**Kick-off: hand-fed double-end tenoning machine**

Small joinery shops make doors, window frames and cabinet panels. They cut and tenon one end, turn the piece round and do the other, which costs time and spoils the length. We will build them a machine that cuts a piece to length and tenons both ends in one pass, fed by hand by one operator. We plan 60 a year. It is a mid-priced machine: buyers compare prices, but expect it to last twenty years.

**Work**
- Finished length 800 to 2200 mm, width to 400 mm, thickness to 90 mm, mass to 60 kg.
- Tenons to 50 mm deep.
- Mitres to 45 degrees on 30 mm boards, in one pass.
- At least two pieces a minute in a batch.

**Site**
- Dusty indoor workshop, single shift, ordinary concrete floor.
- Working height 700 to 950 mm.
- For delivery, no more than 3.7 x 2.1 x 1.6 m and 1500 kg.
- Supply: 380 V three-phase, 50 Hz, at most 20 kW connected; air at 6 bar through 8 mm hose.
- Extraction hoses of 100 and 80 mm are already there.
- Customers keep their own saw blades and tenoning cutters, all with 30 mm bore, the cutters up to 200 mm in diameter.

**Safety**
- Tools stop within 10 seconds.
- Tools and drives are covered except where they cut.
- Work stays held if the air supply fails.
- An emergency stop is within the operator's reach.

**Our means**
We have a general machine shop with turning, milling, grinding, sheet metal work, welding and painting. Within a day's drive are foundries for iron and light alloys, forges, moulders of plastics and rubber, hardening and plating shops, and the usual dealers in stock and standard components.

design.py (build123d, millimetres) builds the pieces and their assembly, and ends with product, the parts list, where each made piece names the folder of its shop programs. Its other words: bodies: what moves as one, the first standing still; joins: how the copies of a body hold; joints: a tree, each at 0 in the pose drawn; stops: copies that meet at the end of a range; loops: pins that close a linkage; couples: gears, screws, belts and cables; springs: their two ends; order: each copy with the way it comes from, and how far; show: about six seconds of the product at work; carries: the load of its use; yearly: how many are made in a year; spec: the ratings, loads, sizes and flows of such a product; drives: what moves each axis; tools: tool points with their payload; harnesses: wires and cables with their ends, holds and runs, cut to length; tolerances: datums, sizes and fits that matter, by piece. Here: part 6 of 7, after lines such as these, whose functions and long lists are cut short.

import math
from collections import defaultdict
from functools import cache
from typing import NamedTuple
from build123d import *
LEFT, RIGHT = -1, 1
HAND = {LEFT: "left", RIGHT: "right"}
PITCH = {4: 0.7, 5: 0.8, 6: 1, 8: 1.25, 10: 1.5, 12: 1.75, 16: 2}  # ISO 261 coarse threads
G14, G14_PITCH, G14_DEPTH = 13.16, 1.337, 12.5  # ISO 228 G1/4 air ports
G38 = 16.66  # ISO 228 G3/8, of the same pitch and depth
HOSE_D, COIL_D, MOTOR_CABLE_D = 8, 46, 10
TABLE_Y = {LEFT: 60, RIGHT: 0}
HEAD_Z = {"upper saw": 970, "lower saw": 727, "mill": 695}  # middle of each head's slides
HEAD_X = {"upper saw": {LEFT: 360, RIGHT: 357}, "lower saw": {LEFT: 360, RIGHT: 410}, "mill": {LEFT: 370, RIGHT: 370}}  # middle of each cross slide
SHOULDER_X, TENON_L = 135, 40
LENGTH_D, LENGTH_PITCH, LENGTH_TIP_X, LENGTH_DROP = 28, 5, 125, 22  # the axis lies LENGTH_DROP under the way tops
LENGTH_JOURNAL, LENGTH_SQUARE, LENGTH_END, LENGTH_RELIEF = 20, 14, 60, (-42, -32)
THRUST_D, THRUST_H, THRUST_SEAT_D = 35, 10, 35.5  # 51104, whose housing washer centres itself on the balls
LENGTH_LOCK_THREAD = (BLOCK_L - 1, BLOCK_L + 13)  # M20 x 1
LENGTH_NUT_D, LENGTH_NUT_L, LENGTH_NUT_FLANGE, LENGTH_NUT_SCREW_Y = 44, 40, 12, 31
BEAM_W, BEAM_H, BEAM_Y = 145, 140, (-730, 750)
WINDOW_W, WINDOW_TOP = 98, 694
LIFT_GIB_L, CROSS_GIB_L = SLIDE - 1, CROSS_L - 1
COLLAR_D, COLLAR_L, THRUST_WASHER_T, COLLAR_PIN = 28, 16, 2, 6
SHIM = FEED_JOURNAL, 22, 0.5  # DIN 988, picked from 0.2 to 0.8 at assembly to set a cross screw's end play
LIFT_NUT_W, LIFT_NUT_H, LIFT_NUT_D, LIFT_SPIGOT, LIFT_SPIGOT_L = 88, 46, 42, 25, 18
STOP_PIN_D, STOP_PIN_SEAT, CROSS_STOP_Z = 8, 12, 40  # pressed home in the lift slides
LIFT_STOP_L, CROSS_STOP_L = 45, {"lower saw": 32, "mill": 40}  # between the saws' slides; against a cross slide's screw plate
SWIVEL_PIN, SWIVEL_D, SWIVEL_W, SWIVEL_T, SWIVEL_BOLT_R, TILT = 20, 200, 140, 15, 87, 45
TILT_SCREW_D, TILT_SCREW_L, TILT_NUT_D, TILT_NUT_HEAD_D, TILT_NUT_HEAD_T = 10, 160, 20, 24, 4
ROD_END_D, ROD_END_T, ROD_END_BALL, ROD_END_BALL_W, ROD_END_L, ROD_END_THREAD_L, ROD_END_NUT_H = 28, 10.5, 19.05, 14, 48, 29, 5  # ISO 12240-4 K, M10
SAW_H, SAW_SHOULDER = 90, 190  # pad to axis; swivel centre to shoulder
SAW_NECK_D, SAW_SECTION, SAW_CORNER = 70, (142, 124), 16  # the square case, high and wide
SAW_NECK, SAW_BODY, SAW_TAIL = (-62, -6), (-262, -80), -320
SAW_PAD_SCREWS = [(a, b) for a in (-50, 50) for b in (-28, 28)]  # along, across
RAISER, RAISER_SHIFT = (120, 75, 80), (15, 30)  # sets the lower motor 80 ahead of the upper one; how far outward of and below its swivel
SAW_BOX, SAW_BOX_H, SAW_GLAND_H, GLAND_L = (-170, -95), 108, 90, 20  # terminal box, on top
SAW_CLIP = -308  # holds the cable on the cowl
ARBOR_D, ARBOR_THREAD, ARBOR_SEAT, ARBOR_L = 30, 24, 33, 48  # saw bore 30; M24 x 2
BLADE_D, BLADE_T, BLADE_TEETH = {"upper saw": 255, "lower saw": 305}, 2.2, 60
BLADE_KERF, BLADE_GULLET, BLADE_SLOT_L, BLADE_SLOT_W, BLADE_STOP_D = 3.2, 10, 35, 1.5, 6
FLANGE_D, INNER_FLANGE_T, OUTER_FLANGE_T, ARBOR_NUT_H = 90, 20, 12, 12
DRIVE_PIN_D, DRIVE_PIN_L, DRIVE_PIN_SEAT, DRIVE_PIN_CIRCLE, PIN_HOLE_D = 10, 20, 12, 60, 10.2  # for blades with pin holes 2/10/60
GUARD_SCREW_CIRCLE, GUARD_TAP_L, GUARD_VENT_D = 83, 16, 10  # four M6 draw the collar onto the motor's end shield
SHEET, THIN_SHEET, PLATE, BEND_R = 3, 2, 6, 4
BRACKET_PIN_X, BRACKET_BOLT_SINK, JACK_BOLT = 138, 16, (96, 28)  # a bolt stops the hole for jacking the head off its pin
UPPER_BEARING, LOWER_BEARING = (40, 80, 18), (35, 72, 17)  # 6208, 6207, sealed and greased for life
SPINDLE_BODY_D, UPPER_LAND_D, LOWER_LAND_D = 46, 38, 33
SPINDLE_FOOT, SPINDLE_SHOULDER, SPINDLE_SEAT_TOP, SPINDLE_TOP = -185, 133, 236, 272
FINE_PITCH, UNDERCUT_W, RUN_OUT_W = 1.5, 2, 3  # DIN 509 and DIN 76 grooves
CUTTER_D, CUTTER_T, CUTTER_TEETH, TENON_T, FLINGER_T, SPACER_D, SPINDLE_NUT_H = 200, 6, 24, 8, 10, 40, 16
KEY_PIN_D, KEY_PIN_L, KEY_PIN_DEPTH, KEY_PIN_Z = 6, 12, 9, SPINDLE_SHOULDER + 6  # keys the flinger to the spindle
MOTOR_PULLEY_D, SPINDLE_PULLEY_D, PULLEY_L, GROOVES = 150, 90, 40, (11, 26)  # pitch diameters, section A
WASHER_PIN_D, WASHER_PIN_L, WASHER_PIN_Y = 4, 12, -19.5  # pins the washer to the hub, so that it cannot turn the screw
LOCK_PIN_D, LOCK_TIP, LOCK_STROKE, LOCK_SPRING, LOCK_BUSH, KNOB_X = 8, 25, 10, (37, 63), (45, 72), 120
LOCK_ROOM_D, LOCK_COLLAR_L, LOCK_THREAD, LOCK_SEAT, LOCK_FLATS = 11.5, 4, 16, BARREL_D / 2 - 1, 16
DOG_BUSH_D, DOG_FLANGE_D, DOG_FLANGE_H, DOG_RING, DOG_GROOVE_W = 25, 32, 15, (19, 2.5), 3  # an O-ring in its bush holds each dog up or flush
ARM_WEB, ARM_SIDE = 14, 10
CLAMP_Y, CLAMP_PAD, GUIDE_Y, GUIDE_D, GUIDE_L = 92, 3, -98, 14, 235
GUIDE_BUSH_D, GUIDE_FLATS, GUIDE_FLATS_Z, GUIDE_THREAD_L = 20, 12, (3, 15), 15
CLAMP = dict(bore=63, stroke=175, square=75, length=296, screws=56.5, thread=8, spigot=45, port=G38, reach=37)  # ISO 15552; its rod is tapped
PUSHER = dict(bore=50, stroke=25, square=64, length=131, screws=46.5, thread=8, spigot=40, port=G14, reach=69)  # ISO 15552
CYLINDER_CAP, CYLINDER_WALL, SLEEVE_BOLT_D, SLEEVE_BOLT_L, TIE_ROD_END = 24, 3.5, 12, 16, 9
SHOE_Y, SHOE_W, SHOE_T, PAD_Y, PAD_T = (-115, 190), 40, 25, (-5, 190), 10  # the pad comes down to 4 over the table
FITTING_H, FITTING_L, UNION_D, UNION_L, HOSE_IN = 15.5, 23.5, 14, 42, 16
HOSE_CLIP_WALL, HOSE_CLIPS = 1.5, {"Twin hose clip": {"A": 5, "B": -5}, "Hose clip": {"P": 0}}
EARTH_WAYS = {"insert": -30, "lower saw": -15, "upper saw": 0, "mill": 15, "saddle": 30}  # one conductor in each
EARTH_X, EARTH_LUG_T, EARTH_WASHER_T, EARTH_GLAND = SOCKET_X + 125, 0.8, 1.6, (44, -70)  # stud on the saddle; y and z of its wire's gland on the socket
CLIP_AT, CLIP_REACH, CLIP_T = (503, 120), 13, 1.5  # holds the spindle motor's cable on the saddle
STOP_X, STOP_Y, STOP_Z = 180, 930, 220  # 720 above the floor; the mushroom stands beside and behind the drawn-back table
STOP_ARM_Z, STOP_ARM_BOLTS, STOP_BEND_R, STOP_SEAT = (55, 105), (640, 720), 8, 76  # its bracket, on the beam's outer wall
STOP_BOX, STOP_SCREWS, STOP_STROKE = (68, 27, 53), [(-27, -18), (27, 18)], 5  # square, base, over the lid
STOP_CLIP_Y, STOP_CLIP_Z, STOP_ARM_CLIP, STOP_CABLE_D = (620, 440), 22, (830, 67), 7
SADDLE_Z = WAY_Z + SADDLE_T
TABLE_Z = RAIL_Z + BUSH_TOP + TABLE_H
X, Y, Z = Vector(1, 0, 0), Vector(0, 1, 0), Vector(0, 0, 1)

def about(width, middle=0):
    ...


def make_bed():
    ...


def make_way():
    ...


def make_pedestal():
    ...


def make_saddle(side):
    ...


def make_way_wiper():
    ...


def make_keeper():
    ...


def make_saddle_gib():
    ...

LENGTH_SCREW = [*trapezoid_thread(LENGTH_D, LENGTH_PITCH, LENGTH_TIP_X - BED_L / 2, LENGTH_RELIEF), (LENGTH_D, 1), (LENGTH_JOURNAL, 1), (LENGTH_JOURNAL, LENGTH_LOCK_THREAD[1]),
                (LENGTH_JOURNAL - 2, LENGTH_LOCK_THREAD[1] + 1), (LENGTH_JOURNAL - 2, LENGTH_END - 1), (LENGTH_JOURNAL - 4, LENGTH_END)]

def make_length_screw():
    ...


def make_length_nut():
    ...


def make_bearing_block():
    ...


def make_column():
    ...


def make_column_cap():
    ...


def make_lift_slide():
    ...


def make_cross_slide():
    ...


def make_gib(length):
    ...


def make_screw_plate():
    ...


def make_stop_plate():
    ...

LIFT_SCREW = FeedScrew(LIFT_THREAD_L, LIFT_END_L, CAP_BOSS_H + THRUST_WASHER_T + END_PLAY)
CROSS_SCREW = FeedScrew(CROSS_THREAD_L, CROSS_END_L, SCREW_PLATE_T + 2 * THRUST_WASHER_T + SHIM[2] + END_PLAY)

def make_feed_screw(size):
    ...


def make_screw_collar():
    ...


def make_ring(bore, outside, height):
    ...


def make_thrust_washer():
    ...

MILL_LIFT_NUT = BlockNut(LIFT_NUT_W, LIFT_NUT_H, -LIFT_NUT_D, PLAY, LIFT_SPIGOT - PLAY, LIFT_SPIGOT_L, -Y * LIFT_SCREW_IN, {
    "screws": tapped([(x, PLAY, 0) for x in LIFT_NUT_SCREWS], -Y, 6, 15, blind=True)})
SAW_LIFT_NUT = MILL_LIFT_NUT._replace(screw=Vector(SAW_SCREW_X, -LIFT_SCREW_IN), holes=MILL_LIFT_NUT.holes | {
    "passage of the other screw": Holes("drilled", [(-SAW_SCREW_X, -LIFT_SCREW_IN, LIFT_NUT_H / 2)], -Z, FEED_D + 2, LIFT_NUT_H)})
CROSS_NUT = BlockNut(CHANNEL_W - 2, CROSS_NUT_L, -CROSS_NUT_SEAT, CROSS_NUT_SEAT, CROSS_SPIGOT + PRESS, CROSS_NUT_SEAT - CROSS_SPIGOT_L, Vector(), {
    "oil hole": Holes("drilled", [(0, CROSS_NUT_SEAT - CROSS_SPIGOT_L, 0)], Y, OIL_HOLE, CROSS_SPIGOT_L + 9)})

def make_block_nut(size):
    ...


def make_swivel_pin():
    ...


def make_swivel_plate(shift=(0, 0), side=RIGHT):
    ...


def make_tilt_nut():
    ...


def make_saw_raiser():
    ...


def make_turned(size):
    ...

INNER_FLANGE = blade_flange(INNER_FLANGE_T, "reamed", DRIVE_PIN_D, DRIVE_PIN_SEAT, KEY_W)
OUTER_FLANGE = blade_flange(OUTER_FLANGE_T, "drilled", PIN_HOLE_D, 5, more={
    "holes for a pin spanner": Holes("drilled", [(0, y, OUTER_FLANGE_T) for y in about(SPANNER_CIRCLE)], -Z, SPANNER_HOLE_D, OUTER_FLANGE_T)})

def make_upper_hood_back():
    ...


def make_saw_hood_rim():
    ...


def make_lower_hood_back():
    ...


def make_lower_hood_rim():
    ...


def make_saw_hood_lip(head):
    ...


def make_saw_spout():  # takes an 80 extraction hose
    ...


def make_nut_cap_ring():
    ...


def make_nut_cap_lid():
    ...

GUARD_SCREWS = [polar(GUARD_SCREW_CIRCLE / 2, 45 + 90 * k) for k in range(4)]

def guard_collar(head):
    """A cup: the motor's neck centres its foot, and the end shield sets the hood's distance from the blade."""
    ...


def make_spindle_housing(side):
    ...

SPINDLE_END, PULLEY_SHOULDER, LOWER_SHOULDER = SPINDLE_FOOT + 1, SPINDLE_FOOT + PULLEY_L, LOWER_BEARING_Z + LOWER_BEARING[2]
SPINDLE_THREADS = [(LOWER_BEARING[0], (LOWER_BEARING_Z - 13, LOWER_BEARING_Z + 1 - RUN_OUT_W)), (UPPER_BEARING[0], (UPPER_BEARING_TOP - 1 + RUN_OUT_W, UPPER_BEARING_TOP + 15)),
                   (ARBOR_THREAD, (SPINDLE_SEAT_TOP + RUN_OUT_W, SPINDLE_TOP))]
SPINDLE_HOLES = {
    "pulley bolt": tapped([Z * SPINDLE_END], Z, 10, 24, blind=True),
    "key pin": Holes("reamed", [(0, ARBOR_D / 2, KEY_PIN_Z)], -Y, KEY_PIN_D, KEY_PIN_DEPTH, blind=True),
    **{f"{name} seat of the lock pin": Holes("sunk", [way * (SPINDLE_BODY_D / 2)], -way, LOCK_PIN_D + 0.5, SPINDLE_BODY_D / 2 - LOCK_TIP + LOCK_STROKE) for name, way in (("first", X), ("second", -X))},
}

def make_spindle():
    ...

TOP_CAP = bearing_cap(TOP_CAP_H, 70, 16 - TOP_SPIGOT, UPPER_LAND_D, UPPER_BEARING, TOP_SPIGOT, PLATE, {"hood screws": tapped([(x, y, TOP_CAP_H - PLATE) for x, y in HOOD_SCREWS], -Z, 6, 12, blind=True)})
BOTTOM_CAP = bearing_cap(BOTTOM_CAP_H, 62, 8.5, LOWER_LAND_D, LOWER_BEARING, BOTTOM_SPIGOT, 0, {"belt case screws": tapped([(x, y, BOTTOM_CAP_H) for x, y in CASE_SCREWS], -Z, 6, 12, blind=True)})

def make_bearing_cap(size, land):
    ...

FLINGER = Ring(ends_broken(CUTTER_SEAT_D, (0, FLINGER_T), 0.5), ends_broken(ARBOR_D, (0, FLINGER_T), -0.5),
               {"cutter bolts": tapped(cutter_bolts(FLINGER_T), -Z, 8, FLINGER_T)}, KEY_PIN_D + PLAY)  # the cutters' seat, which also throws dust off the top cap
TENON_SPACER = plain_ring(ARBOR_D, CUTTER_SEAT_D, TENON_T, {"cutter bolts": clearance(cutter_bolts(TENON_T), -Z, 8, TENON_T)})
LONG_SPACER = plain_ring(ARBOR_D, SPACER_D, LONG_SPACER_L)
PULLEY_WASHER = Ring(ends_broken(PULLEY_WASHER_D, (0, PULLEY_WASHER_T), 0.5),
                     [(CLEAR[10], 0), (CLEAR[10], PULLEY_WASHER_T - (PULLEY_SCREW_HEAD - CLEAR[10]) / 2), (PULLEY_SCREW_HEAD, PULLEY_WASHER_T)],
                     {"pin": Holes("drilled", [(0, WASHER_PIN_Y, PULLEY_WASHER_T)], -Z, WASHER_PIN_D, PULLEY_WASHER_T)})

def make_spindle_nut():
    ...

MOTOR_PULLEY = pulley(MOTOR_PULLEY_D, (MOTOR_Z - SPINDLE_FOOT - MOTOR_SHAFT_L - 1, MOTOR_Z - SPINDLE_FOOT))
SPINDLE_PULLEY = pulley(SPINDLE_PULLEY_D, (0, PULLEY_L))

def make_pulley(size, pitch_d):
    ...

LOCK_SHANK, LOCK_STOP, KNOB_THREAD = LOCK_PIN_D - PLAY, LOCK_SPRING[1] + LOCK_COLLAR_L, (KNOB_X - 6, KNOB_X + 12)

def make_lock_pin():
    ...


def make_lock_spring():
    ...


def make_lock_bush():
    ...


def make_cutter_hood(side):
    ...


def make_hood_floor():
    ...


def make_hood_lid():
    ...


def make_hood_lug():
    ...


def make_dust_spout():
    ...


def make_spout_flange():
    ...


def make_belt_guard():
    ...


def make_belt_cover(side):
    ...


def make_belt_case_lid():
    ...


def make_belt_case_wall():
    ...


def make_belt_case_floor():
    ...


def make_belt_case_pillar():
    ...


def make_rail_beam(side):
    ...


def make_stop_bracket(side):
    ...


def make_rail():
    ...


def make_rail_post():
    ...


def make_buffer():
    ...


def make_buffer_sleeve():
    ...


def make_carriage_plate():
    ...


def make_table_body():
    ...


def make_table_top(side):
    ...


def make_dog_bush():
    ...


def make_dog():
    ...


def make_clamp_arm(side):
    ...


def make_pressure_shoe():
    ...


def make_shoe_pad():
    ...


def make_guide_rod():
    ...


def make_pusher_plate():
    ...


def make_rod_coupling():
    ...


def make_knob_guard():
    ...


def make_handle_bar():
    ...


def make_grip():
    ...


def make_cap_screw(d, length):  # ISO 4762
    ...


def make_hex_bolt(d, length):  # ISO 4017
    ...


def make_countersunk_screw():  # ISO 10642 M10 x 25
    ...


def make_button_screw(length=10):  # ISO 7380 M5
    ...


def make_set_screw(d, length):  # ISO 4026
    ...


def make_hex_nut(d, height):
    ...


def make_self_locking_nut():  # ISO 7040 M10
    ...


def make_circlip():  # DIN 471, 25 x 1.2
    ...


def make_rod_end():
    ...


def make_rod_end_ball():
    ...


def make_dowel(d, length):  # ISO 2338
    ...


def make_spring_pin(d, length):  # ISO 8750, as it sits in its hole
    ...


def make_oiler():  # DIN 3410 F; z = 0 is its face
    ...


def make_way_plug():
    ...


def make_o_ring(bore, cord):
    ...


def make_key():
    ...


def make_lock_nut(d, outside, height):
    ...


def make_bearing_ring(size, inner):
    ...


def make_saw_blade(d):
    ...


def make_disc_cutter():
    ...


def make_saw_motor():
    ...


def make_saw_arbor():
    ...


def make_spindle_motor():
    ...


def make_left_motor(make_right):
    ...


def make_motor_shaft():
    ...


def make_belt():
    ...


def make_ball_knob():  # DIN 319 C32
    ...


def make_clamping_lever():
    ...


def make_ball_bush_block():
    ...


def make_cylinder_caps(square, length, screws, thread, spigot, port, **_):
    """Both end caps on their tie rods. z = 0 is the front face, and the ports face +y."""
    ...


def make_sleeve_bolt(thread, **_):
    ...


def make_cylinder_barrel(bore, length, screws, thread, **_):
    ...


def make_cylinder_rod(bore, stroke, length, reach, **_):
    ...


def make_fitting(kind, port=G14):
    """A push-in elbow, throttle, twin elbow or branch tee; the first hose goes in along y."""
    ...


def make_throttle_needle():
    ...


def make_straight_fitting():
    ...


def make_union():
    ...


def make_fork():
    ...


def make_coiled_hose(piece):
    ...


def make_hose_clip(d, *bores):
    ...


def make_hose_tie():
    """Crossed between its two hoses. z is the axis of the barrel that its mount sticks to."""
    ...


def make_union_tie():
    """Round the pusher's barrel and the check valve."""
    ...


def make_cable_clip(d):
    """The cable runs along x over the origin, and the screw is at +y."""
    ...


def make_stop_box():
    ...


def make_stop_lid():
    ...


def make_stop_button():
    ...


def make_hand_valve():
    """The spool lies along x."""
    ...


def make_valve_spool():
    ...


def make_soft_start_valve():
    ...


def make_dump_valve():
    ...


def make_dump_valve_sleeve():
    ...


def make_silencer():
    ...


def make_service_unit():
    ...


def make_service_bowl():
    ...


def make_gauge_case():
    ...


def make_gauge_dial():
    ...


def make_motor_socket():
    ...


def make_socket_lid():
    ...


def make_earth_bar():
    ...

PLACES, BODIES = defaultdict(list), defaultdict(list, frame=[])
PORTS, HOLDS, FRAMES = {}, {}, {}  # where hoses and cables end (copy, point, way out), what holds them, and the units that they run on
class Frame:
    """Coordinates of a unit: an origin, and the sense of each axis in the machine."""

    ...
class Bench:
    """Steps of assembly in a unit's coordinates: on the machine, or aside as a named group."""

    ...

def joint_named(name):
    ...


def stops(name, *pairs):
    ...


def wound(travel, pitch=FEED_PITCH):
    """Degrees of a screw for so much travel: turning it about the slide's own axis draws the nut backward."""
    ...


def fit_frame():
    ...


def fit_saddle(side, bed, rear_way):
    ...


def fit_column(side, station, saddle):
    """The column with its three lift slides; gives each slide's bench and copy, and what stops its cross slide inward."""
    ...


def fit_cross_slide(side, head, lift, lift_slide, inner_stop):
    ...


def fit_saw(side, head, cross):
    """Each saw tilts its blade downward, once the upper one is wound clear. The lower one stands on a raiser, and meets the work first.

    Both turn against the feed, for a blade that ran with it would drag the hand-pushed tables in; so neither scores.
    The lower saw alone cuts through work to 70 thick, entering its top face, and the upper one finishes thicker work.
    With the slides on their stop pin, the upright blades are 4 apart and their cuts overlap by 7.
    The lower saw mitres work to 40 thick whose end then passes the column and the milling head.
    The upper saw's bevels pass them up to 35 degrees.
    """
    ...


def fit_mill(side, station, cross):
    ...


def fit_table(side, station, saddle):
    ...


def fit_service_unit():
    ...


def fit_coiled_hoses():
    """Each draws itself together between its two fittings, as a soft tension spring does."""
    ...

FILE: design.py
def fit_stop_button(side, station):
    hand, face = HAND[side], BEAM_W / 2 + PLATE
    station.put(f"Stop bracket {hand}", come=X * 30)
    station.bolts(8, 16, [(face, y, sum(STOP_ARM_Z) / 2) for y in STOP_ARM_BOLTS], X)
    bench = Bench(Frame(station.frame.point((STOP_X, STOP_Y, STOP_Z))), station.body)
    box = bench.put("Stop box", z=Y, come=Y * 30)
    bench.caps(4, 10, [(x, 2.5, z) for x, z in STOP_SCREWS], Y)
    button = bench.joint(f"{hand} emergency stop", "slide", (0, 0, 0), -Y, [0, STOP_STROKE])
    pair = bench.step([button.copy("Stop button", z=Y), bench.copy("Stop lid", z=Y)], Y * 30)
    joint_named(button.body)["holds_by"] = pair  # its own latch
    stops(button.body, pair, pair)
    bench.port(f"{hand} stop button", box, (0, STOP_BOX[1] / 2, -STOP_BOX[0] / 2 - GLAND_L), -Z)
    station.clip(f"{hand} bracket clip", STOP_CABLE_D, (face, *STOP_ARM_CLIP), X, Z, Y)
    for k, y in enumerate(STOP_CLIP_Y, 1):
        station.clip(f"{hand} beam clip {k}", STOP_CABLE_D, (BEAM_W / 2, y, STOP_CLIP_Z), X, Z, Y)


def fit_machine():
    bed, rear_way = fit_frame()
    for side in (LEFT, RIGHT):
        station, saddle = fit_saddle(side, bed, rear_way)
        crosses = {head: fit_cross_slide(side, head, *lift) for head, lift in fit_column(side, station, saddle).items()}
        fit_saw(side, "lower saw", crosses["lower saw"])
        fit_saw(side, "upper saw", crosses["upper saw"])
        fit_mill(side, station, crosses["mill"])
        fit_table(side, station, saddle)
        fit_stop_button(side, station)
    fit_service_unit()
    fit_coiled_hoses()


fit_machine()


# ======================================================================== Hoses and cables
# Air, 6 bar from the shop's line: service unit, coiled hose, check valve, dump valve, soft start valve, hand valve P. The
# check valve keeps the work clamped if the supply fails; the lockable dump valve behind it vents all four cylinders.
# Line A clamps and line B releases. Each goes from the valve to a fork, and from there to the left clamp and pusher and,
# over a coiled hose, to the right ones. The work is clamped and released with the tables drawn back.
# The guarded knob is pulled to clamp and pushed to release. A second soft start valve meters the air into line A: the shoes
# come down slowly, under no more pressure than moves them, and get the line's only some 3 seconds after both have landed.
# Current, 380 V three-phase 35 A: the cabinet with isolator, breaker, contactors and overload relays stands apart and is
# left out. Its two leads plug into the sockets on the saddles. From each socket a 4 x 1.5 cable reaches each motor:
# pins 1-3 upper saw, 4.8 A; 4-6 lower saw, 4.8 A; 7-9 spindle motor, 8.2 A. Each motor's spring-applied brake is fed from
# its own terminals, and stops the tool within 3 seconds of its contactor opening. Pins 13-16 take the two contacts of
# that station's emergency stop, 24 V 0.5 A; both stops lie in series in the coil circuit of all six contactors.
# Both sockets take L1, L2, L3 in the order of their pins. Motors that turn anticlockwise, seen from the shaft's end, have
# V and W crossed in their terminal boxes: the left upper saw, the right lower saw and the right spindle motor.
# Each socket's box holds an earth bar with a way for each motor's core, for the 6 mm2 wire that bonds the saddle on a bare
# seat, and for the one wire to the insert's earth contact. All fuses, overload and no-volt protection are in the cabinet.

HARNESSES = []
GLAND = "mould"


def harness(name, by, cable, unit, start, *way, **far_end):
    """One hose or cable between two ports, by free lengths, points of a unit, and holds."""
    *way, end = way
    HARNESSES.append({
        "name": name,
        "ends": {key: {**dict(zip(("on", "at", "out"), PORTS[port])), "by": by, **words} for key, port, words in (("a", start, {}), ("b", end, far_end))},
        "holds": {place: HOLDS[place] for place in way if place in HOLDS},
        "runs": [["a", *[FRAMES[unit].point(place) if isinstance(place, tuple) else place for place in way], "b"]],
        "cables": [{**cable, "from": "a", "to": "b"}],
    })


def hose(hand, start, *way):
    harness(f"Hose from {start}", "fitting", {"kind": "black PU hose 8x5", "d": HOSE_D}, f"{hand} table", start, *way)


def socket_coding(hand):
    return f"coding pin on the insert's {hand} side"


def motor_cable(hand, head, first_pin, amps, *way):
    joint = joint_named(f"{hand} {'spindle motor' if head == 'mill' else head}")
    shaft = -Z if head == "mill" else FRAMES[f"{hand} station"].way(-X)
    phases = "UWV" if joint["axis"].dot(shaft) > 0 else "UVW"
    cores = [[f"{hand} {head} L{k + 1}", phase, str(first_pin + k), colour, amps] for k, (phase, colour) in enumerate(zip(phases, ("brown", "black", "grey")))]
    cable = {"kind": "4x1.5 rubber cable", "d": MOTOR_CABLE_D, "cores": [*cores, ["PE", "PE", f"PE{list(EARTH_WAYS).index(head) + 1}", "green-yellow"]]}
    harness(f"Cable of the {hand} {head}", GLAND, cable, f"{hand} station", f"{hand} {head} motor", *way, f"{hand} {head} socket", keyed=socket_coding(hand))


def stop_cable(hand, *way):
    cores = [[f"{hand} stop {pin}", pin, str(13 + k), colour, 0.5] for k, (pin, colour) in enumerate(zip(("11", "12", "21", "22"), ("brown", "black", "grey", "blue")))]
    cable = {"kind": "4x0.75 cable", "d": STOP_CABLE_D, "cores": cores}
    harness(f"Cable of the {hand} emergency stop", GLAND, cable, f"{hand} station", f"{hand} stop button", *way, f"{hand} stop socket")


def earth_bond(hand):
    ends = {key: {**dict(zip(("on", "at", "out"), PORTS[f"{hand} earth {key}"])), "by": by} for key, by in (("gland", "lead"), ("stud", "ring M6"))}
    ends["stud"]["row"] = Y
    HARNESSES.append({"name": f"Earth bond of the {hand} saddle", "ends": ends, "runs": [["gland", 110, "stud"]], "wires": [["PE", "gland.1", "stud.1", "6 mm2 green-yellow"]]})


def earth_tail(hand, way, square, length):
    """An earth conductor's last length, inside the socket's box."""
    ends = {key: {**dict(zip(("on", "at", "out"), PORTS[f"{hand} {way} earth {key}"])), "by": by} for key, by in (("entry", "ferrule" if way == "insert" else "lead"), ("bar", "ferrule"))}
    HARNESSES.append({"name": f"Earth of the {hand} {way} to its bar", "after": ends["bar"]["on"], "ends": ends, "runs": [["entry", length, "bar"]],
                      "wires": [["PE", "entry.1", "bar.1", f"{square} mm2 green-yellow"]]})


def lay_lines():
    for side, hand in HAND.items():
        earth_bond(hand)
        for way, square, length in (("insert", 2.5, 35), ("lower saw", 1.5, 45), ("upper saw", 1.5, 50), ("mill", 1.5, 60), ("saddle", 6, 43)):
            earth_tail(hand, way, square, length)
        hose(hand, f"{hand} pusher A", 322, (-42, -355, 170), (-42, -290, 245), f"{hand} arm clip A", 330, (-45, 40, 310), f"{hand} barrel tie A", 82, f"{hand} clamp A")
        hose(hand, f"{hand} pusher B", 310, (-60, -335, 170), (-52, -275, 255), f"{hand} arm clip B", 215, f"{hand} clamp B")
        motor_cable(hand, "upper saw", 1, 4.8, 200, (440, 150, 552), f"{hand} upper saw clip", 1005, (530, 130, 300), (570, 160, 90), (560, 320, -70), (430, 360, -85))
        motor_cable(hand, "lower saw", 4, 4.8, 200, (HEAD_X["lower saw"][side] + 95, 230, 279), f"{hand} lower saw clip", 765, (540, 240, 0), (500, 300, -190), (380, 350, -170))
        motor_cable(hand, "mill", 7, 8.2, 540, (715, -120, 200), (570, -40, 110), f"{hand} saddle clip", 355, (485, 310, -30))
        stop_cable(hand, 240, (178, 925, 85), f"{hand} bracket clip", 225, f"{hand} beam clip 1", 190, f"{hand} beam clip 2", 375, (100, 370, -20), (200, 350, -70))
    hose("left", "left clamp A branch", 120, (-90, CLAMP_Y, 595), "fork A front")
    hose("left", "left clamp B branch", 146, "left barrel tie B", 136, "fork B front")
    hose("right", "right clamp B branch", 146, "right barrel tie B", 89, "union B")
    hose("left", "valve A", 125, "riser clip A", 210, "riser tie A", 226, (-54, 114, 520), "fork A rear")
    hose("left", "valve B", 110, "riser clip B", 206, "riser tie B", 138, "fork B rear")
    hose("left", "valve P", 286, (-88, 120, 295), "nose clip P", 187, "heel clip P", 270, (-58, -250, 190), (-54, -272, 100), "check valve")


lay_lines()


def placed(piece, shape):
    return [place * shape for place in PLACES[piece]]


if __name__ == "__main__":
    assembly = Compound(children=[
        *placed("Bed", make_bed()),  # Bed
        *placed("Way", make_way()),  # Way
        *placed("Pedestal", make_pedestal()),  # Pedestal
        *placed("Saddle left", make_saddle(LEFT)),  # Saddle left
        *placed("Saddle right", make_saddle(RIGHT)),  # Saddle right
        *placed("Way wiper", make_way_wiper()),  # Way wiper
        *placed("Keeper", make_keeper()),  # Keeper
        *placed("Saddle gib", make_saddle_gib()),  # Saddle gib
        *placed("Length screw", make_length_screw()),  # Length screw
        *placed("Length nut", make_length_nut()),  # Length nut
        *placed("Bearing block", make_bearing_block()),  # Bearing block
        *placed("Column", make_column()),  # Column
        *placed("Column cap", make_column_cap()),  # Column cap
        *placed("Lift slide", make_lift_slide()),  # Lift slide
        *placed("Cross slide", make_cross_slide()),  # Cross slide
        *placed("Lift gib", make_gib(LIFT_GIB_L)),  # Lift gib
        *placed("Cross gib", make_gib(CROSS_GIB_L)),  # Cross gib
        *placed("Screw plate", make_screw_plate()),  # Screw plate
        *placed("Stop plate", make_stop_plate()),  # Stop plate
        *placed("Lift screw", make_feed_screw(LIFT_SCREW)),  # Lift screw
        *placed("Cross screw", make_feed_screw(CROSS_SCREW)),  # Cross screw
        *placed("Screw collar", make_screw_collar()),  # Screw collar
        *placed("Thrust washer", make_thrust_washer()),  # Thrust washer
        *placed("Saw lift nut", make_block_nut(SAW_LIFT_NUT)),  # Saw lift nut
        *placed("Mill lift nut", make_block_nut(MILL_LIFT_NUT)),  # Mill lift nut

        *placed("Cross nut", make_block_nut(CROSS_NUT)),  # Cross nut
        *placed("Swivel pin", make_swivel_pin()),  # Swivel pin
        *placed("Swivel plate left", make_swivel_plate(side=LEFT)),  # Swivel plate left
        *placed("Swivel plate right", make_swivel_plate(side=RIGHT)),  # Swivel plate right
        *placed("Lower swivel plate left", make_swivel_plate(RAISER_SHIFT, LEFT)),  # Lower swivel plate left
        *placed("Lower swivel plate right", make_swivel_plate(RAISER_SHIFT, RIGHT)),  # Lower swivel plate right
        *placed("Saw raiser", make_saw_raiser()),  # Saw raiser
        *placed("Tilt nut", make_tilt_nut()),  # Tilt nut
        *placed("Inner flange", make_turned(INNER_FLANGE)),  # Inner flange
        *placed("Outer flange", make_turned(OUTER_FLANGE)),  # Outer flange
        *placed("Upper saw hood back", make_upper_hood_back()),  # Upper saw hood back
        *placed("Lower saw hood back", make_lower_hood_back()),  # Lower saw hood back
        *placed("Saw spout", make_saw_spout()),  # Saw spout
        *placed("Saw hood rim", make_saw_hood_rim()),  # Saw hood rim
        *placed("Lower saw hood rim", make_lower_hood_rim()),  # Lower saw hood rim
        *placed("Upper saw hood lip", make_saw_hood_lip("upper saw")),  # Upper saw hood lip
        *placed("Lower saw hood lip", make_saw_hood_lip("lower saw")),  # Lower saw hood lip
        *placed("Saw hood collar", make_turned(guard_collar("upper saw"))),  # Saw hood collar
        *placed("Lower saw hood collar", make_turned(guard_collar("lower saw"))),  # Lower saw hood collar
        *placed("Nut cap ring", make_nut_cap_ring()),  # Nut cap ring
        *placed("Nut cap lid", make_nut_cap_lid()),  # Nut cap lid
        *placed("Spindle housing left", make_spindle_housing(LEFT)),  # Spindle housing left
        *placed("Spindle housing right", make_spindle_housing(RIGHT)),  # Spindle housing right
        *placed("Spindle", make_spindle()),  # Spindle
        *placed("Spindle LH", make_spindle()),  # Spindle LH
        *placed("Top cap", make_bearing_cap(TOP_CAP, UPPER_LAND_D)),  # Top cap
        *placed("Bottom cap", make_bearing_cap(BOTTOM_CAP, LOWER_LAND_D)),  # Bottom cap
        *placed("Flinger", make_turned(FLINGER)),  # Flinger
        *placed("Tenon spacer", make_turned(TENON_SPACER)),  # Tenon spacer
        *placed("Long spacer", make_turned(LONG_SPACER)),  # Long spacer
        *placed("Spindle nut", make_spindle_nut()),  # Spindle nut
        *placed("Spindle nut LH", make_spindle_nut()),  # Spindle nut LH
        *placed("Motor pulley", make_pulley(MOTOR_PULLEY, MOTOR_PULLEY_D)),  # Motor pulley
        *placed("Spindle pulley", make_pulley(SPINDLE_PULLEY, SPINDLE_PULLEY_D)),  # Spindle pulley
        *placed("Pulley washer", make_turned(PULLEY_WASHER)),  # Pulley washer
        *placed("Lock pin", make_lock_pin()),  # Lock pin
        *placed("Lock bush", make_lock_bush()),  # Lock bush
        *placed("Lock spring", make_lock_spring()),  # Lock spring
        *placed("Cutter hood left", make_cutter_hood(LEFT)),  # Cutter hood left
        *placed("Cutter hood right", make_cutter_hood(RIGHT)),  # Cutter hood right
        *placed("Hood floor", make_hood_floor()),  # Hood floor
        *placed("Hood lid", make_hood_lid()),  # Hood lid
        *placed("Hood lug", make_hood_lug()),  # Hood lug
        *placed("Dust spout", make_dust_spout()),  # Dust spout
        *placed("Spout flange", make_spout_flange()),  # Spout flange
        *placed("Belt guard", make_belt_guard()),  # Belt guard
        *placed("Belt cover left", make_belt_cover(LEFT)),  # Belt cover left
        *placed("Belt cover right", make_belt_cover(RIGHT)),  # Belt cover right
        *placed("Belt case lid", make_belt_case_lid()),  # Belt case lid
        *placed("Belt case wall", make_belt_case_wall()),  # Belt case wall
        *placed("Belt case floor", make_belt_case_floor()),  # Belt case floor
        *placed("Belt case pillar", make_belt_case_pillar()),  # Belt case pillar
        *placed("Rail beam left", make_rail_beam(LEFT)),  # Rail beam left
        *placed("Rail beam right", make_rail_beam(RIGHT)),  # Rail beam right
        *placed("Stop bracket left", make_stop_bracket(LEFT)),  # Stop bracket left
        *placed("Stop bracket right", make_stop_bracket(RIGHT)),  # Stop bracket right
        *placed("Rail", make_rail()),  # Rail
        *placed("Rail post", make_rail_post()),  # Rail post
        *placed("Buffer", make_buffer()),  # Buffer
        *placed("Buffer sleeve", make_buffer_sleeve()),  # Buffer sleeve
        *placed("Carriage plate", make_carriage_plate()),  # Carriage plate
        *placed("Table body", make_table_body()),  # Table body
        *placed("Table top left", make_table_top(LEFT)),  # Table top left
        *placed("Table top right", make_table_top(RIGHT)),  # Table top right
        *placed("Dog", make_dog()),  # Dog
        *placed("Dog bush", make_dog_bush()),  # Dog bush
        *placed("Clamp arm left", make_clamp_arm(LEFT)),  # Clamp arm left
        *placed("Clamp arm right", make_clamp_arm(RIGHT)),  # Clamp arm right
        *placed("Pressure shoe", make_pressure_shoe()),  # Pressure shoe
        *placed("Shoe pad", make_shoe_pad()),  # Shoe pad
        *placed("Guide rod", make_guide_rod()),  # Guide rod
        *placed("Pusher plate", make_pusher_plate()),  # Pusher plate
        *placed("Rod coupling", make_rod_coupling()),  # Rod coupling
        *placed("Knob guard", make_knob_guard()),  # Knob guard
        *placed("Handle bar", make_handle_bar()),  # Handle bar
        *placed("Grip", make_grip()),  # Grip
        *placed("Saw motor LH left", make_left_motor(make_saw_motor)),  # Saw motor LH left
        *placed("Saw motor LH right", make_saw_motor()),  # Saw motor LH right
        *placed("Saw arbor LH", make_saw_arbor()),  # Saw arbor LH
        *placed("Arbor nut LH", make_hex_nut(ARBOR_THREAD, ARBOR_NUT_H)),  # Arbor nut LH
        *placed("Saw motor RH left", make_left_motor(make_saw_motor)),  # Saw motor RH left
        *placed("Saw motor RH right", make_saw_motor()),  # Saw motor RH right
        *placed("Saw arbor RH", make_saw_arbor()),  # Saw arbor RH
        *placed("Arbor nut RH", make_hex_nut(ARBOR_THREAD, ARBOR_NUT_H)),  # Arbor nut RH
        *placed("Upper saw blade", make_saw_blade(BLADE_D["upper saw"])),  # Upper saw blade
        *placed("Lower saw blade", make_saw_blade(BLADE_D["lower saw"])),  # Lower saw blade
        *placed("Disc cutter", make_disc_cutter()),  # Disc cutter
        *placed("Spindle motor left", make_left_motor(make_spindle_motor)),  # Spindle motor left
        *placed("Motor shaft left", make_motor_shaft()),  # Motor shaft left
        *placed("Spindle motor right", make_spindle_motor()),  # Spindle motor right
        *placed("Motor shaft right", make_motor_shaft()),  # Motor shaft right
        *placed("V-belt", make_belt()),  # V-belt
        *placed("Bearing 6208 inner", make_bearing_ring(UPPER_BEARING, True)),  # Bearing 6208 inner
        *placed("Bearing 6208 outer", make_bearing_ring(UPPER_BEARING, False)),  # Bearing 6208 outer
        *placed("Bearing 6207 inner", make_bearing_ring(LOWER_BEARING, True)),  # Bearing 6207 inner
        *placed("Bearing 6207 outer", make_bearing_ring(LOWER_BEARING, False)),  # Bearing 6207 outer
        *placed("Thrust bearing shaft side", make_ring(LENGTH_JOURNAL, THRUST_D - 0.2, 3.5)),  # Thrust bearing shaft side
        *placed("Thrust bearing housing side", make_ring(LENGTH_JOURNAL + 1, THRUST_D, THRUST_H - 3.5)),  # Thrust bearing housing side
        *placed("Lock nut M20", make_lock_nut(20, 32, 10)),  # Lock nut M20
        *placed("Lock nut M35", make_lock_nut(35, 52, 12)),  # Lock nut M35
        *placed("Lock nut M40", make_lock_nut(40, 58, 14)),  # Lock nut M40
        *placed("Parallel key", make_key()),  # Parallel key
        *placed("Rod end", make_rod_end()),  # Rod end
        *placed("Rod end ball", make_rod_end_ball()),  # Rod end ball
        *placed("Circlip", make_circlip()),  # Circlip
        *placed("Shim ring", make_ring(*SHIM)),  # Shim ring
        *placed("Ball knob", make_ball_knob()),  # Ball knob
        *placed("Clamping lever", make_clamping_lever()),  # Clamping lever
        *placed("Ball bush block", make_ball_bush_block()),  # Ball bush block
        *placed("Guide bush", make_ring(GUIDE_D, GUIDE_BUSH_D, ARM_WEB)),  # Guide bush
        *placed("Dog ring", make_o_ring(*DOG_RING)),  # Dog ring
        *placed("Way plug", make_way_plug()),  # Way plug
        *placed("Clamp cylinder barrel", make_cylinder_barrel(**CLAMP)),  # Clamp cylinder barrel
        *placed("Clamp cylinder rod", make_cylinder_rod(**CLAMP)),  # Clamp cylinder rod
        *placed("Clamp cylinder caps", make_cylinder_caps(**CLAMP)),  # Clamp cylinder caps
        *placed("Clamp cylinder bolt", make_sleeve_bolt(**CLAMP)),  # Clamp cylinder bolt
        *placed("Pusher cylinder barrel", make_cylinder_barrel(**PUSHER)),  # Pusher cylinder barrel
        *placed("Pusher cylinder rod", make_cylinder_rod(**PUSHER)),  # Pusher cylinder rod
        *placed("Pusher cylinder caps", make_cylinder_caps(**PUSHER)),  # Pusher cylinder caps
        *placed("Pusher cylinder bolt", make_sleeve_bolt(**PUSHER)),  # Pusher cylinder bolt
        *placed("Push-in elbow", make_fitting("elbow")),  # Push-in elbow
        *placed("Push-in throttle", make_fitting("throttle")),  # Push-in throttle
        *placed("Throttle needle", make_throttle_needle()),  # Throttle needle
        *placed("Push-in Y", make_fork()),  # Push-in Y
        *placed("Push-in twin elbow left", make_fitting("twin elbow left", G38)),  # Push-in twin elbow left
        *placed("Push-in twin elbow right", make_fitting("twin elbow right", G38)),  # Push-in twin elbow right
        *placed("Push-in tee", make_fitting("tee", G38)),  # Push-in tee
        *placed("Push-in straight", make_straight_fitting()),  # Push-in straight
        *placed("Push-in union", make_union()),  # Push-in union
        *placed("Check valve", make_union()),  # Check valve
        *placed("Coiled hose A", make_coiled_hose("Coiled hose A")),  # Coiled hose A
        *placed("Coiled hose B", make_coiled_hose("Coiled hose B")),  # Coiled hose B
        *placed("Coiled supply hose", make_coiled_hose("Coiled supply hose")),  # Coiled supply hose
        *placed("Hand valve", make_hand_valve()),  # Hand valve
        *placed("Valve spool", make_valve_spool()),  # Valve spool
        *placed("Soft start valve", make_soft_start_valve()),  # Soft start valve
        *placed("Dump valve", make_dump_valve()),  # Dump valve
        *placed("Dump valve sleeve", make_dump_valve_sleeve()),  # Dump valve sleeve
        *placed("Silencer", make_silencer()),  # Silencer
        *placed("Service unit", make_service_unit()),  # Service unit
        *placed("Service unit bowl", make_service_bowl()),  # Service unit bowl
        *placed("Service unit lock ring", make_ring(30, 38, 8)),  # Service unit lock ring
        *placed("Gauge case", make_gauge_case()),  # Gauge case
        *placed("Gauge dial", make_gauge_dial()),  # Gauge dial
        *placed("Motor socket", make_motor_socket()),  # Motor socket
        *placed("Socket lid", make_socket_lid()),  # Socket lid
        *placed("Earth bar", make_earth_bar()),  # Earth bar
        *placed("Twin hose clip", make_hose_clip(HOSE_D, *HOSE_CLIPS["Twin hose clip"].values())),  # Twin hose clip
        *placed("Hose clip", make_hose_clip(HOSE_D, 0)),  # Hose clip
        *placed("Hose tie", make_hose_tie()),  # Hose tie
        *placed("Union tie", make_union_tie()),  # Union tie
        *placed("Union clip", make_hose_clip(UNION_D, 0)),  # Union clip
        *placed("Cable clip 10", make_cable_clip(MOTOR_CABLE_D)),  # Cable clip 10
        *placed("Cable clip 7", make_cable_clip(STOP_CABLE_D)),  # Cable clip 7
        *placed("Stop box", make_stop_box()),  # Stop box
        *placed("Stop lid", make_stop_lid()),  # Stop lid
        *placed("Stop button", make_stop_button()),  # Stop button
        *placed("Oiler", make_oiler()),  # Oiler
        *placed("Spring pin", make_spring_pin(COLLAR_PIN, COLLAR_D)),  # Spring pin
        *placed("Dowel", make_dowel(8, 30)),  # Dowel
        *placed("Stop pin 32", make_dowel(STOP_PIN_D, CROSS_STOP_L["lower saw"])),  # Stop pin 32
        *placed("Stop pin 40", make_dowel(STOP_PIN_D, CROSS_STOP_L["mill"])),  # Stop pin 40
        *placed("Stop pin 45", make_dowel(STOP_PIN_D, LIFT_STOP_L)),  # Stop pin 45
        *placed("Washer pin", make_spring_pin(WASHER_PIN_D, WASHER_PIN_L)),  # Washer pin
        *placed("Drive pin", make_dowel(DRIVE_PIN_D, DRIVE_PIN_L)),  # Drive pin
        *placed("Key pin", make_dowel(KEY_PIN_D, KEY_PIN_L)),  # Key pin
        *placed("Cap screw M4x10", make_cap_screw(4, 10)),  # Cap screw M4x10
        *placed("Cap screw M4x16", make_cap_screw(4, 16)),  # Cap screw M4x16
        *placed("Cap screw M4x40", make_cap_screw(4, 40)),  # Cap screw M4x40
        *placed("Cap screw M5x12", make_cap_screw(5, 12)),  # Cap screw M5x12
        *placed("Cap screw M6x12", make_cap_screw(6, 12)),  # Cap screw M6x12
        *placed("Cap screw M6x16", make_cap_screw(6, 16)),  # Cap screw M6x16
        *placed("Cap screw M6x20", make_cap_screw(6, 20)),  # Cap screw M6x20
        *placed("Cap screw M6x25", make_cap_screw(6, 25)),  # Cap screw M6x25
        *placed("Cap screw M6x45", make_cap_screw(6, 45)),  # Cap screw M6x45
        *placed("Cap screw M8x20", make_cap_screw(8, 20)),  # Cap screw M8x20
        *placed("Cap screw M8x30", make_cap_screw(8, 30)),  # Cap screw M8x30
        *placed("Cap screw M8x45", make_cap_screw(8, 45)),  # Cap screw M8x45
        *placed("Cap screw M8x100", make_cap_screw(8, 100)),  # Cap screw M8x100
        *placed("Cap screw M10x30", make_cap_screw(10, 30)),  # Cap screw M10x30
        *placed("Cap screw M12x50", make_cap_screw(12, 50)),  # Cap screw M12x50
        *placed("Hex bolt M6x12", make_hex_bolt(6, 12)),  # Hex bolt M6x12
        *placed("Hex bolt M8x16", make_hex_bolt(8, 16)),  # Hex bolt M8x16
        *placed("Hex bolt M8x20", make_hex_bolt(8, 20)),  # Hex bolt M8x20
        *placed("Hex bolt M8x30", make_hex_bolt(8, 30)),  # Hex bolt M8x30
        *placed("Hex bolt M8x40", make_hex_bolt(8, 40)),  # Hex bolt M8x40
        *placed("Hex bolt M8x45", make_hex_bolt(8, 45)),  # Hex bolt M8x45
        *placed("Hex bolt M10x25", make_hex_bolt(10, 25)),  # Hex bolt M10x25
        *placed("Hex bolt M10x30", make_hex_bolt(10, 30)),  # Hex bolt M10x30
        *placed("Hex bolt M10x45", make_hex_bolt(10, 45)),  # Hex bolt M10x45
        *placed("Hex bolt M10x160", make_hex_bolt(TILT_SCREW_D, TILT_SCREW_L)),  # Hex bolt M10x160
        *placed("Hex bolt M12x35", make_hex_bolt(12, 35)),  # Hex bolt M12x35
        *placed("Hex bolt M12x40", make_hex_bolt(12, 40)),  # Hex bolt M12x40
        *placed("Hex bolt M16x45", make_hex_bolt(16, 45)),  # Hex bolt M16x45
        *placed("Hex bolt M16x60", make_hex_bolt(16, 60)),  # Hex bolt M16x60
        *placed("Button screw M5x10", make_button_screw()),  # Button screw M5x10
        *placed("Button screw M5x12", make_button_screw(12)),  # Button screw M5x12
        *placed("Lip screw", make_button_screw()),  # Lip screw
        *placed("Countersunk screw M10x25", make_countersunk_screw()),  # Countersunk screw M10x25
        *placed("Set screw M8x50", make_set_screw(8, 50)),  # Set screw M8x50
        *placed("Nut M8", make_hex_nut(8, 6.8)),  # Nut M8
        *placed("Nut M16", make_hex_nut(16, 14.8)),  # Nut M16
        *placed("Self-locking nut M10", make_self_locking_nut()),  # Self-locking nut M10
        *placed("Thin nut M10", make_hex_nut(10, ROD_END_NUT_H)),  # Thin nut M10
        *placed("Thin nut M16", make_hex_nut(16, 8)),  # Thin nut M16
        *placed("Earth lock washer", make_ring(6.1, 11.8, EARTH_WASHER_T)),  # Earth lock washer
        *placed("Washer M6", make_ring(6.4, 12, 1.6)),  # Washer M6
        *placed("Washer M8", make_ring(8.4, 16, 1.6)),  # Washer M8
        *placed("Large washer M8", make_ring(8.4, 24, 2)),  # Large washer M8
        *placed("Washer M10", make_ring(10.5, 20, 2)),  # Washer M10
    ])


# ======================================================================== Product

IRON, STEEL, BAR_STEEL, BRONZE = "cast iron", "mild steel S235", "free-cutting steel 11SMnPb30", "bronze CuSn12"
ALLOY_STEEL = "alloy steel 42CrMo4"  # hardened and tempered as sold, about 30 HRC
TEAL, WHITE, BLACK, BLUE = "#1b858c paint", "#e6e2d8 paint", "#2c2c2e paint", "#2f55a8 plastic"
SAW_MOTOR = "square-case saw arbor motor 2.2 kW, 2840 rpm, 380 V, spring-applied brake 3 Nm in the fan cowl, arbor 30 with {} thread"
SPINDLE_MOTOR = "IEC foot motor 100L high output, 4 kW, 2850 rpm, 380 V, spring-applied brake 7 Nm in the fan cowl, terminal box on the {}"
THRUST_BEARING = "ball thrust bearing 20 x 35 x 10, 15 kN"
STOP_STATION = "latching emergency stop button in a box with gland, two NC contacts, 24 V 3 A"
CLAMP_CYLINDER = "air cylinder 63 x 175, ISO 15552, rod with inside thread M10, 1870 N at 6 bar"
PUSHER_CYLINDER = "air cylinder 50 x 25, ISO 15552, 1178 N at 6 bar"
HAND_VALVE = "push-pull hand valve 5/2 with detent, G1/4, exhausts G1/8, 8 bar"
DUMP_VALVE = "lockable hand sleeve valve 3/2, G1/4, shuts off and vents, 10 bar"
SERVICE_UNIT = "air service unit G1/4, filter-regulator with gauge, lubricator, 800 L/min"
THROTTLE = "push-in speed control elbow G1/4 for hose 8, meter-out, 10 bar"
ROD_END = "rod end M10, male, right-hand, bore 10, 14 kN"
MOTOR_SOCKET = "heavy-duty inlet socket with pin insert and coding pin, 16 poles and earth, 500 V 16 A, in a lidded box with six glands, spare ones plugged"


def made(piece, material, finish, **words):
    return {piece: {"folder": piece.lower().replace(" ", "_"), "material": material, "finish": finish, **words}}


def bought(name, material, finish, grams, **words):
    return {"bought": name, "material": material, "finish": finish, "grams": grams, **words}


def male(d, pitch, start, end):
    return {"male": True, "d": d, "pitch": pitch, "from": [0, 0, start], "to": [0, 0, end]}


def female(d, pitch, start, end):
    return {"male": False, "d": d, "pitch": pitch, "from": start, "to": end}


def cap_threads(square, length, screws, thread, port, **_):
    ports = [female(port, G14_PITCH, (0, square / 2, z), (0, square / 2 - G14_DEPTH, z)) for z in about(length - CYLINDER_CAP, -length / 2)]
    rods, seat = [(x, y) for x in about(screws) for y in about(screws)], SLEEVE_BOLT_L - length
    ends = [{"male": True, "d": thread, "pitch": PITCH[thread], "from": (x, y, seat), "to": (x, y, seat - TIE_ROD_END)} for x, y in rods]
    return ports + ends + [female(thread, PITCH[thread], (x, y, 0), (x, y, -SLEEVE_BOLT_L)) for x, y in rods]


def inline_threads(length):
    return [male(G14, G14_PITCH, 0, -7), female(G14, G14_PITCH, Z * length, Z * (length - G14_DEPTH))]


def within(port):
    _, mouth, out = PORTS[port]
    return mouth - out * 3


def both(joint, value):
    return {f"{hand} {joint}": value for hand in HAND.values()}


def feed(y):
    return {f"{hand} table": y - TABLE_Y[side] for side, hand in HAND.items()}


def running(turns):
    return {**both("upper saw", 360 * turns), **both("lower saw", 360 * turns), **both("spindle motor", 360 * turns)}


def heights(levels):
    return {f"{hand} {head} lift screw": wound(z - HEAD_Z[head]) for head, z in levels.items() for hand in HAND.values()}


def reaches(places):
    return {f"{hand} {head} cross screw": wound(x - HEAD_X[head][side]) for head, x in places.items() for side, hand in HAND.items()}


BOARD_T, SAW_REACH = TENON_T + 2 * CUTTER_T, SAW_SHOULDER + INNER_FLANGE_T + (BLADE_T + BLADE_KERF) / 2
TRIM_T, MITRE_T = BOARD_T + 10, 30  # the lower saw's crown over the table
TENON_X = {"upper saw": SHOULDER_X + TENON_L + SAW_REACH, "lower saw": SHOULDER_X + TENON_L + SAW_REACH - RAISER_SHIFT[0], "mill": SHOULDER_X + CUTTER_D / 2 + BRACKET_PIN_X}
TENON_Z = {"upper saw": TABLE_Z + TRIM_T + BLADE_D["upper saw"] / 2, "lower saw": TABLE_Z + TRIM_T - BLADE_D["lower saw"] / 2 + RAISER_SHIFT[1], "mill": TABLE_Z - SPINDLE_SHOULDER - FLINGER_T}
MITRE_CROWN = Vector(RAISER_SHIFT[0] - SAW_REACH, BLADE_D["lower saw"] / 2 - RAISER_SHIFT[1]).rotate(Axis.Z, TILT).Y  # of the tilted blade, over its swivel
MITRE_Z = {"upper saw": SADDLE_Z + WINDOW_TOP - LIFT_NUT_H / 2, "lower saw": TABLE_Z + MITRE_T - MITRE_CROWN, "mill": TENON_Z["mill"] - 2 * BOARD_T}
SAW_PAD_THREADS = [female(8, 1.25, (x, -SAW_H, z - SAW_SHOULDER), (x, 18 - SAW_H, z - SAW_SHOULDER)) for z, x in SAW_PAD_SCREWS]
GUARD_THREADS = [female(6, PITCH[6], (x, y, SAW_NECK[0]), (x, y, SAW_NECK[0] - GUARD_TAP_L)) for x, y in GUARD_SCREWS]
SAW_THREADS = [*SAW_PAD_THREADS, *GUARD_THREADS, female(5, 0.8, *[(0, depth - SAW_SECTION[1] / 2, SAW_CLIP + CLIP_REACH) for depth in (0, 12)])]
# The M24 threads of the pieces named LH are left-hand; the lists give no hand
ON_SPINDLE = [*[male(d, FINE_PITCH, *span) for d, span in SPINDLE_THREADS], female(10, PITCH[10], Z * SPINDLE_END, Z * (SPINDLE_END + SPINDLE_HOLES["pulley bolt"].depth))]
IN_SPINDLE_NUT = [female(ARBOR_THREAD, FINE_PITCH, (0, 0, 0), Z * SPINDLE_NUT_H)]
IN_SLEEVE_BOLT = [female(8, PITCH[8], (0, 0, 0), Z * (SLEEVE_BOLT_L - 4))]

product = {
    "name": "Double-end saw and tenoning machine",
    "yearly": 60,
    "pieces": {
        **made("Bed", IRON, WHITE, inside="#6b2f2c paint"),
        **made("Way", "steel C45", "#6a6866 steel"),
        **made("Pedestal", IRON, WHITE),
        **made("Saddle left", IRON, WHITE),
        **made("Saddle right", IRON, WHITE),
        **made("Way wiper", "felt", "felt"),
        **made("Keeper", STEEL, WHITE),
        **made("Saddle gib", "steel C45", "steel"),
        **made("Length screw", "steel C45", "blackened steel", threads=[male(LENGTH_D, LENGTH_PITCH, LENGTH_SCREW[0][1], LENGTH_RELIEF[0]), male(LENGTH_JOURNAL, 1, *LENGTH_LOCK_THREAD)]),
        **made("Length nut", BRONZE, "bronze", threads=[female(LENGTH_D, LENGTH_PITCH, -Z * LENGTH_NUT_L, Z * LENGTH_NUT_FLANGE)]),
        **made("Bearing block", IRON, WHITE),
        **made("Column", IRON, TEAL),
        **made("Column cap", IRON, TEAL),
        **made("Lift slide", IRON, TEAL),
        **made("Cross slide", IRON, TEAL),
        **made("Lift gib", "steel C45", "steel"),
        **made("Cross gib", "steel C45", "steel"),
        **made("Screw plate", STEEL, TEAL),
        **made("Stop plate", STEEL, TEAL),
        **made("Lift screw", "steel C45", TEAL),
        **made("Cross screw", "steel C45", TEAL),
        **made("Screw collar", BAR_STEEL, TEAL),
        **made("Thrust washer", BRONZE, "bronze"),
        **made("Saw lift nut", BRONZE, TEAL),
        **made("Mill lift nut", BRONZE, "bronze"),
        **made("Cross nut", BRONZE, "bronze"),
        **made("Swivel pin", "steel C45", "steel"),
        **made("Swivel plate left", STEEL, TEAL),
        **made("Swivel plate right", STEEL, TEAL),
        **made("Lower swivel plate left", STEEL, TEAL),
        **made("Lower swivel plate right", STEEL, TEAL),
        **made("Saw raiser", "aluminium 6061-T6", TEAL),
        **made("Tilt nut", BRONZE, "bronze"),
        **made("Inner flange", "steel C45", "blackened steel"),
        **made("Outer flange", "steel C45", "blackened steel"),
        **made("Upper saw hood back", STEEL, TEAL),
        **made("Lower saw hood back", STEEL, TEAL),
        **made("Saw spout", STEEL, TEAL),
        **made("Saw hood rim", STEEL, TEAL),
        **made("Lower saw hood rim", STEEL, TEAL),
        **made("Upper saw hood lip", STEEL, TEAL),
        **made("Lower saw hood lip", STEEL, TEAL),
        **made("Saw hood collar", STEEL, TEAL),
        **made("Lower saw hood collar", STEEL, TEAL),
        **made("Nut cap ring", STEEL, TEAL),
        **made("Nut cap lid", STEEL, TEAL),
        **made("Spindle housing left", IRON, TEAL, threads=[female(LOCK_THREAD, FINE_PITCH, -X * LOCK_SEAT, -X * (LOCK_BUSH[0] - 1))]),
        **made("Spindle housing right", IRON, TEAL, threads=[female(LOCK_THREAD, FINE_PITCH, X * LOCK_SEAT, X * (LOCK_BUSH[0] - 1))]),
        **made("Spindle", ALLOY_STEEL, "steel", threads=ON_SPINDLE),
        **made("Spindle LH", ALLOY_STEEL, "steel", threads=ON_SPINDLE),
        **made("Top cap", STEEL, TEAL),
        **made("Bottom cap", STEEL, TEAL),
        **made("Flinger", "steel C45", "blackened steel"),
        **made("Tenon spacer", "steel C45", "blackened steel"),
        **made("Long spacer", "steel C45", "blackened steel"),
        **made("Spindle nut", "steel C45", "blackened steel", threads=IN_SPINDLE_NUT),
        **made("Spindle nut LH", "steel C45", "blackened steel", threads=IN_SPINDLE_NUT),
        **made("Motor pulley", "cast iron", "blackened steel"),
        **made("Spindle pulley", "cast iron", "blackened steel"),
        **made("Pulley washer", STEEL, "blackened steel"),
        **made("Lock pin", ALLOY_STEEL, "chrome", threads=[male(8, PITCH[8], *KNOB_THREAD)]),

        **made("Lock bush", BAR_STEEL, "zinc steel", threads=[male(LOCK_THREAD, FINE_PITCH, LOCK_BUSH[0], LOCK_SEAT)]),
        **made("Lock spring", "spring steel", "steel"),
        **made("Cutter hood left", STEEL, TEAL),
        **made("Cutter hood right", STEEL, TEAL),
        **made("Hood floor", STEEL, TEAL),
        **made("Hood lid", STEEL, TEAL),
        **made("Hood lug", STEEL, TEAL),
        **made("Dust spout", STEEL, TEAL),
        **made("Spout flange", STEEL, TEAL),
        **made("Belt guard", STEEL, TEAL),
        **made("Belt cover left", STEEL, TEAL),
        **made("Belt cover right", STEEL, TEAL),
        **made("Belt case lid", STEEL, "zinc steel"),
        **made("Belt case wall", STEEL, "zinc steel"),
        **made("Belt case floor", STEEL, "zinc steel"),
        **made("Belt case pillar", BAR_STEEL, "zinc steel"),
        **made("Rail beam left", IRON, TEAL),
        **made("Rail beam right", IRON, TEAL),
        **made("Stop bracket left", STEEL, TEAL),
        **made("Stop bracket right", STEEL, TEAL),
        **made("Rail", "hardened shaft steel", "chrome"),
        **made("Rail post", BAR_STEEL, TEAL),
        **made("Buffer", "rubber PU", "#d9c27a plastic"),
        **made("Buffer sleeve", STEEL, "zinc steel"),
        **made("Carriage plate", STEEL, TEAL),
        **made("Table body", IRON, TEAL),
        **made("Table top left", STEEL, "steel"),
        **made("Table top right", STEEL, "steel"),
        **made("Dog", BAR_STEEL, "steel"),
        **made("Dog bush", BAR_STEEL, "steel"),
        **made("Clamp arm left", "ductile iron", TEAL),
        **made("Clamp arm right", "ductile iron", TEAL),
        **made("Pressure shoe", "steel C45", TEAL, threads=[female(10, PITCH[10], (0, GUIDE_Y, 0), (0, GUIDE_Y, SHOE_T))]),
        **made("Shoe pad", "rubber NBR", "black rubber"),
        **made("Guide rod", "steel C45", "chrome", threads=[male(10, 1.5, -GUIDE_THREAD_L, 0)]),
        **made("Pusher plate", "ductile iron", "#2f7fb8 paint"),
